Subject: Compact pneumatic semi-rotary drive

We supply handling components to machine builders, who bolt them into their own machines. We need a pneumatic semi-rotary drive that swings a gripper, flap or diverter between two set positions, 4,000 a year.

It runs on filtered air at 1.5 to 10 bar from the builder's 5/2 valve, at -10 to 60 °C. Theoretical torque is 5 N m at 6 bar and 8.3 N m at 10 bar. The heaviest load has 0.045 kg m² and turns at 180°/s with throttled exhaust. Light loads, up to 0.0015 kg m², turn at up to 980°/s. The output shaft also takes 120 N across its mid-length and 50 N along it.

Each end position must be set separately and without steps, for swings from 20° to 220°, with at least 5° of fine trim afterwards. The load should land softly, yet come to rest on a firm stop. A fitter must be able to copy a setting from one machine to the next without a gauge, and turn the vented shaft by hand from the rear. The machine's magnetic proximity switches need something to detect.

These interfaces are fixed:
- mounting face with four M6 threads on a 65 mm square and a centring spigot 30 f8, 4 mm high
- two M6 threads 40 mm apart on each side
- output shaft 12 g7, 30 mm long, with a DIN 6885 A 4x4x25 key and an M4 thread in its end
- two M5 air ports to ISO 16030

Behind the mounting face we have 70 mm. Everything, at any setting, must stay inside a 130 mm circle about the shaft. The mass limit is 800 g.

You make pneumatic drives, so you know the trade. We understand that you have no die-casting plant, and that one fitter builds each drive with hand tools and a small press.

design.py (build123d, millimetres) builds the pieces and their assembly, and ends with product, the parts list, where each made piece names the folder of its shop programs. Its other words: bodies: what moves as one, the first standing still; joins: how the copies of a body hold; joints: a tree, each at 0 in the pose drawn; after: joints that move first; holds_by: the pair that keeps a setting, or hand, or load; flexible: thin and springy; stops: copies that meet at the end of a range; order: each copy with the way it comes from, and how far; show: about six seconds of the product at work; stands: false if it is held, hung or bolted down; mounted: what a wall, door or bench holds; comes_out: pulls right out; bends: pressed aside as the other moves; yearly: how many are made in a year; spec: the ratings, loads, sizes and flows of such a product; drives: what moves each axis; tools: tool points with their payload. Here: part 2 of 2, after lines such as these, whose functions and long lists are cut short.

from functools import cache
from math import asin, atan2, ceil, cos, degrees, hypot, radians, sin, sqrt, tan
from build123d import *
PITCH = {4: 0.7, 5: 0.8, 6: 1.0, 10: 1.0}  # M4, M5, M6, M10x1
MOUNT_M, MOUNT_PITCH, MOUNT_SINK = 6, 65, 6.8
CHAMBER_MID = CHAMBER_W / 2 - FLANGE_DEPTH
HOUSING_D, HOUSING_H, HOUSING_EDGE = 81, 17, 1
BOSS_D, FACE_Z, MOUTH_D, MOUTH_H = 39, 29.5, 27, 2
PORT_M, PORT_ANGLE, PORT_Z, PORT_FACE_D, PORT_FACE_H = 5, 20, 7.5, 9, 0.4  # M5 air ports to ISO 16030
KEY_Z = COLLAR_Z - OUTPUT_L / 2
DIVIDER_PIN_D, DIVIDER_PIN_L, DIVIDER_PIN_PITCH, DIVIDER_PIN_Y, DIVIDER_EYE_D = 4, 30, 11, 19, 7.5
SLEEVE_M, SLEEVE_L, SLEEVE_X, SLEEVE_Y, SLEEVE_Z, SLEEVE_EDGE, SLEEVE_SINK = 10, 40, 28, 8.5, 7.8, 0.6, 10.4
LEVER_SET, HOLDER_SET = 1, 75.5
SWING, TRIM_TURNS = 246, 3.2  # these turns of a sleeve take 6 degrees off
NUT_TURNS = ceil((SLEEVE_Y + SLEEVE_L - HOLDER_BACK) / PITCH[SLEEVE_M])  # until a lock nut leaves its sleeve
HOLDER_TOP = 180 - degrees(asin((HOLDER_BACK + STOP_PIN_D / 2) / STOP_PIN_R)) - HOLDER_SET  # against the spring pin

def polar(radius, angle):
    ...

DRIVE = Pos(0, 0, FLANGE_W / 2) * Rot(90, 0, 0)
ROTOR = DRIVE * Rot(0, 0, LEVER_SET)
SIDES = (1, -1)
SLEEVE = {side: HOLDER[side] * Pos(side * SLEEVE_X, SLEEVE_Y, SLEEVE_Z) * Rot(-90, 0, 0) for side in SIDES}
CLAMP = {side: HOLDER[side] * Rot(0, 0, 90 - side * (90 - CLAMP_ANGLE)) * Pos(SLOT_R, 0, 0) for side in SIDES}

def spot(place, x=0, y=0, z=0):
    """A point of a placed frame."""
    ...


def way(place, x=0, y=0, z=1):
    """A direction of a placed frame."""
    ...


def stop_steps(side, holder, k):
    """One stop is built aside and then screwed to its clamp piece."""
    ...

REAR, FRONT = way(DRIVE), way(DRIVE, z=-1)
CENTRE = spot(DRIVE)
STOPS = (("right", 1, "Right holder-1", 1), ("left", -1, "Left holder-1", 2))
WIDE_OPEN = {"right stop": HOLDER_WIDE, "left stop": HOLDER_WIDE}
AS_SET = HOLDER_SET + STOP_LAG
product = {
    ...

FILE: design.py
    "joints": [
        # The vane has room for 270 degrees; at 246 the tails of the two sleeves nearly meet
        {"name": "swing", "type": "hinge", "on": "frame", "moves": "rotor", "at": CENTRE, "axis": REAR, "range": [-SWING / 2 - LEVER_SET, SWING / 2 - LEVER_SET], "after": WIDE_OPEN},
        # A holder slides once its screw is eased by half a turn, with the air off; the screw's turn is left out
        *[{"name": f"{name} stop", "type": "hinge", "on": "frame", "moves": f"{name} holder", "at": spot(DRIVE, z=FACE_Z), "axis": way(DRIVE, z=side),
           "range": [side * LEVER_SET - AS_SET, HOLDER_TOP], "holds_by": [f"Clamp piece-{k}", "Scale ring-1"]} for name, side, _, k in STOPS],
        # The range is the rated trim; nothing but the thread's length ends a sleeve's travel
        *[{"name": f"{name} trim", "type": "screw", "on": f"{name} holder", "moves": f"{name} sleeve", "at": spot(SLEEVE[side]), "axis": way(SLEEVE[side], z=-1),
           "pitch": PITCH[SLEEVE_M], "range": [0, 360 * TRIM_TURNS], "after": {f"{name} lock": 360 * TRIM_TURNS}, "holds_by": [f"Stop sleeve-{k}", holder]} for name, side, holder, k in STOPS],
        *[{"name": f"{name} lock", "type": "screw", "on": f"{name} sleeve", "moves": f"{name} nut", "at": spot(SLEEVE[side]), "axis": way(SLEEVE[side]),
           "pitch": PITCH[SLEEVE_M], "range": [0, 360 * NUT_TURNS], "comes_out": True, "holds_by": [f"Lock nut-{k}", holder]} for name, side, holder, k in STOPS],
    ],
    "stops": [
        *[{"joint": "swing", "at": side * SWING / 2 - LEVER_SET, "between": ["Lever-1", f"Stop sleeve-{k}"]} for _, side, _, k in STOPS],
        *[{"joint": f"{name} stop", "at": HOLDER_TOP, "between": [holder, "Spring pin-1"]} for name, _, holder, _ in STOPS],
        *[{"joint": f"{name} stop", "at": side * LEVER_SET - AS_SET, "between": [f"Stop sleeve-{k}", "Lever-1"]} for name, side, _, k in STOPS],
    ],
    "bends": [["Buffer-1", "Lever-1"], ["Buffer-2", "Lever-1"]],
    "drives": [{"joint": "swing", "by": ["Housing-1", "Vane-1"], "rated": 5, "peak": 8.3, "speed": 980, "brake": False}],
    "tools": [{"on": "Shaft-1", "at": spot(DRIVE, z=KEY_Z), "payload_kg": 12}],  # 120 N across the shaft; along it 50 N, and 0.045 kg m2 with the exhaust throttled to 180 degrees a second
    "order": [
        {"put": ["Flange-1"]},
        {"put": ["Dowel-1", "Divider pin-1", "Divider pin-2"], "from": REAR, "travel": 20},
        {"group": "shaft", "steps": [{"put": ["Shaft-1"]}, {"put": ["Bearing outer ring-1", "Bearing inner ring-1"], "from": REAR, "travel": 70}]},
        {"put": ["@shaft"], "from": FRONT, "travel": 70},  # pressed by the outer ring, with a tube over the collar
        {"group": "vane", "steps": [{"put": ["Vane-1"]}, {"put": ["Vane seal-1"], "from": [1, 0, 0], "travel": 25}]},
        {"put": ["@vane"], "from": REAR, "travel": 60},  # greased; the shaft stands on its output end, and the press stops on the flange's face
        {"group": "divider", "steps": [{"put": ["Divider-1"]}, {"put": ["Divider seal-1"], "from": [1, 0, 0], "travel": 25}]},
        {"put": ["@divider"], "from": REAR, "travel": 60},
        {"group": "housing", "steps": [{"put": ["Housing-1"]}, {"put": ["Bearing outer ring-2", "Bearing inner ring-2"], "from": REAR, "travel": 10},
                                       {"put": ["O-ring-1"], "from": FRONT, "travel": 5}]},
        {"put": ["@housing"], "from": REAR, "travel": 55},
        *[{"put": [f"Clamp piece-{k}"], "from": way(CLAMP[side], 1, 0, 0), "travel": 30} for _, side, _, k in STOPS],
        {"put": ["Scale ring-1"], "from": REAR, "travel": 35},
        {"put": ["Spring pin-1"], "from": REAR, "travel": 25},
        {"put": [f"Housing screw-{k}" for k in (1, 2, 3, 4)], "from": REAR, "travel": 45},
        {"group": "lever", "steps": [{"put": ["Lever-1"]}, {"put": ["Magnet-1"], "from": REAR, "travel": 10}]},
        {"put": ["@lever"], "from": REAR, "travel": 25},
        {"put": ["Circlip-1"], "from": REAR, "travel": 8},
        *[step for _, side, holder, k in STOPS for step in stop_steps(side, holder, k)],
        {"put": ["Key-1"], "from": way(ROTOR, 0, -1, 0), "travel": 8},
    ],
    "show": [
        {"move": {"swing": AS_SET - LEVER_SET}, "seconds": 0.6},
        {"move": {"swing": -AS_SET - LEVER_SET}, "seconds": 0.8},
        {"move": {"swing": 0}, "seconds": 0.5},
        {"move": WIDE_OPEN, "seconds": 0.9},
        {"move": {"swing": SWING / 2 - LEVER_SET}, "seconds": 0.7},
        {"move": {"swing": -SWING / 2 - LEVER_SET}, "seconds": 1},
        {"move": {"swing": 0}, "seconds": 0.6},
        {"move": {"right stop": 0, "left stop": 0}, "seconds": 0.9},
    ],
    "stands": False,
    "mounted": ["Flange-1"],
    "spec": {
        "grams": 715,
        "mates": [["Housing-1", f"M{PORT_M}"], ["Flange-1", f"M{MOUNT_M}"], ["Flange-1", f"holes {MOUNT_PITCH}"]],
        "loads": [{"in": "Housing-1", "bar": 10}, {"joint": "swing", "newton_metres": 8.3},
                  {"on": "Shaft-1", "newtons": 120, "way": [0, 0, -1], "at": spot(DRIVE, z=KEY_Z)},
                  {"on": "Shaft-1", "newtons": 50, "way": FRONT, "at": spot(DRIVE, z=KEY_Z)},
                  *[{"on": f"Stop sleeve-{k}", "newtons": 320, "way": way(SLEEVE[side]), "at": spot(SLEEVE[side])} for _, side, _, k in STOPS]],
        "flows": [{"of": "air", "bar": 10, "in": spot(DRIVE, *polar(HOUSING_D / 2 - 2, 90 - side * PORT_ANGLE), PORT_Z),
                   "out": spot(DRIVE, *polar(DIVIDER_PIN_Y, -90 + side * PORT_ANGLE * 2), CHAMBER_MID), "bore": 2} for side in SIDES],
    },
}
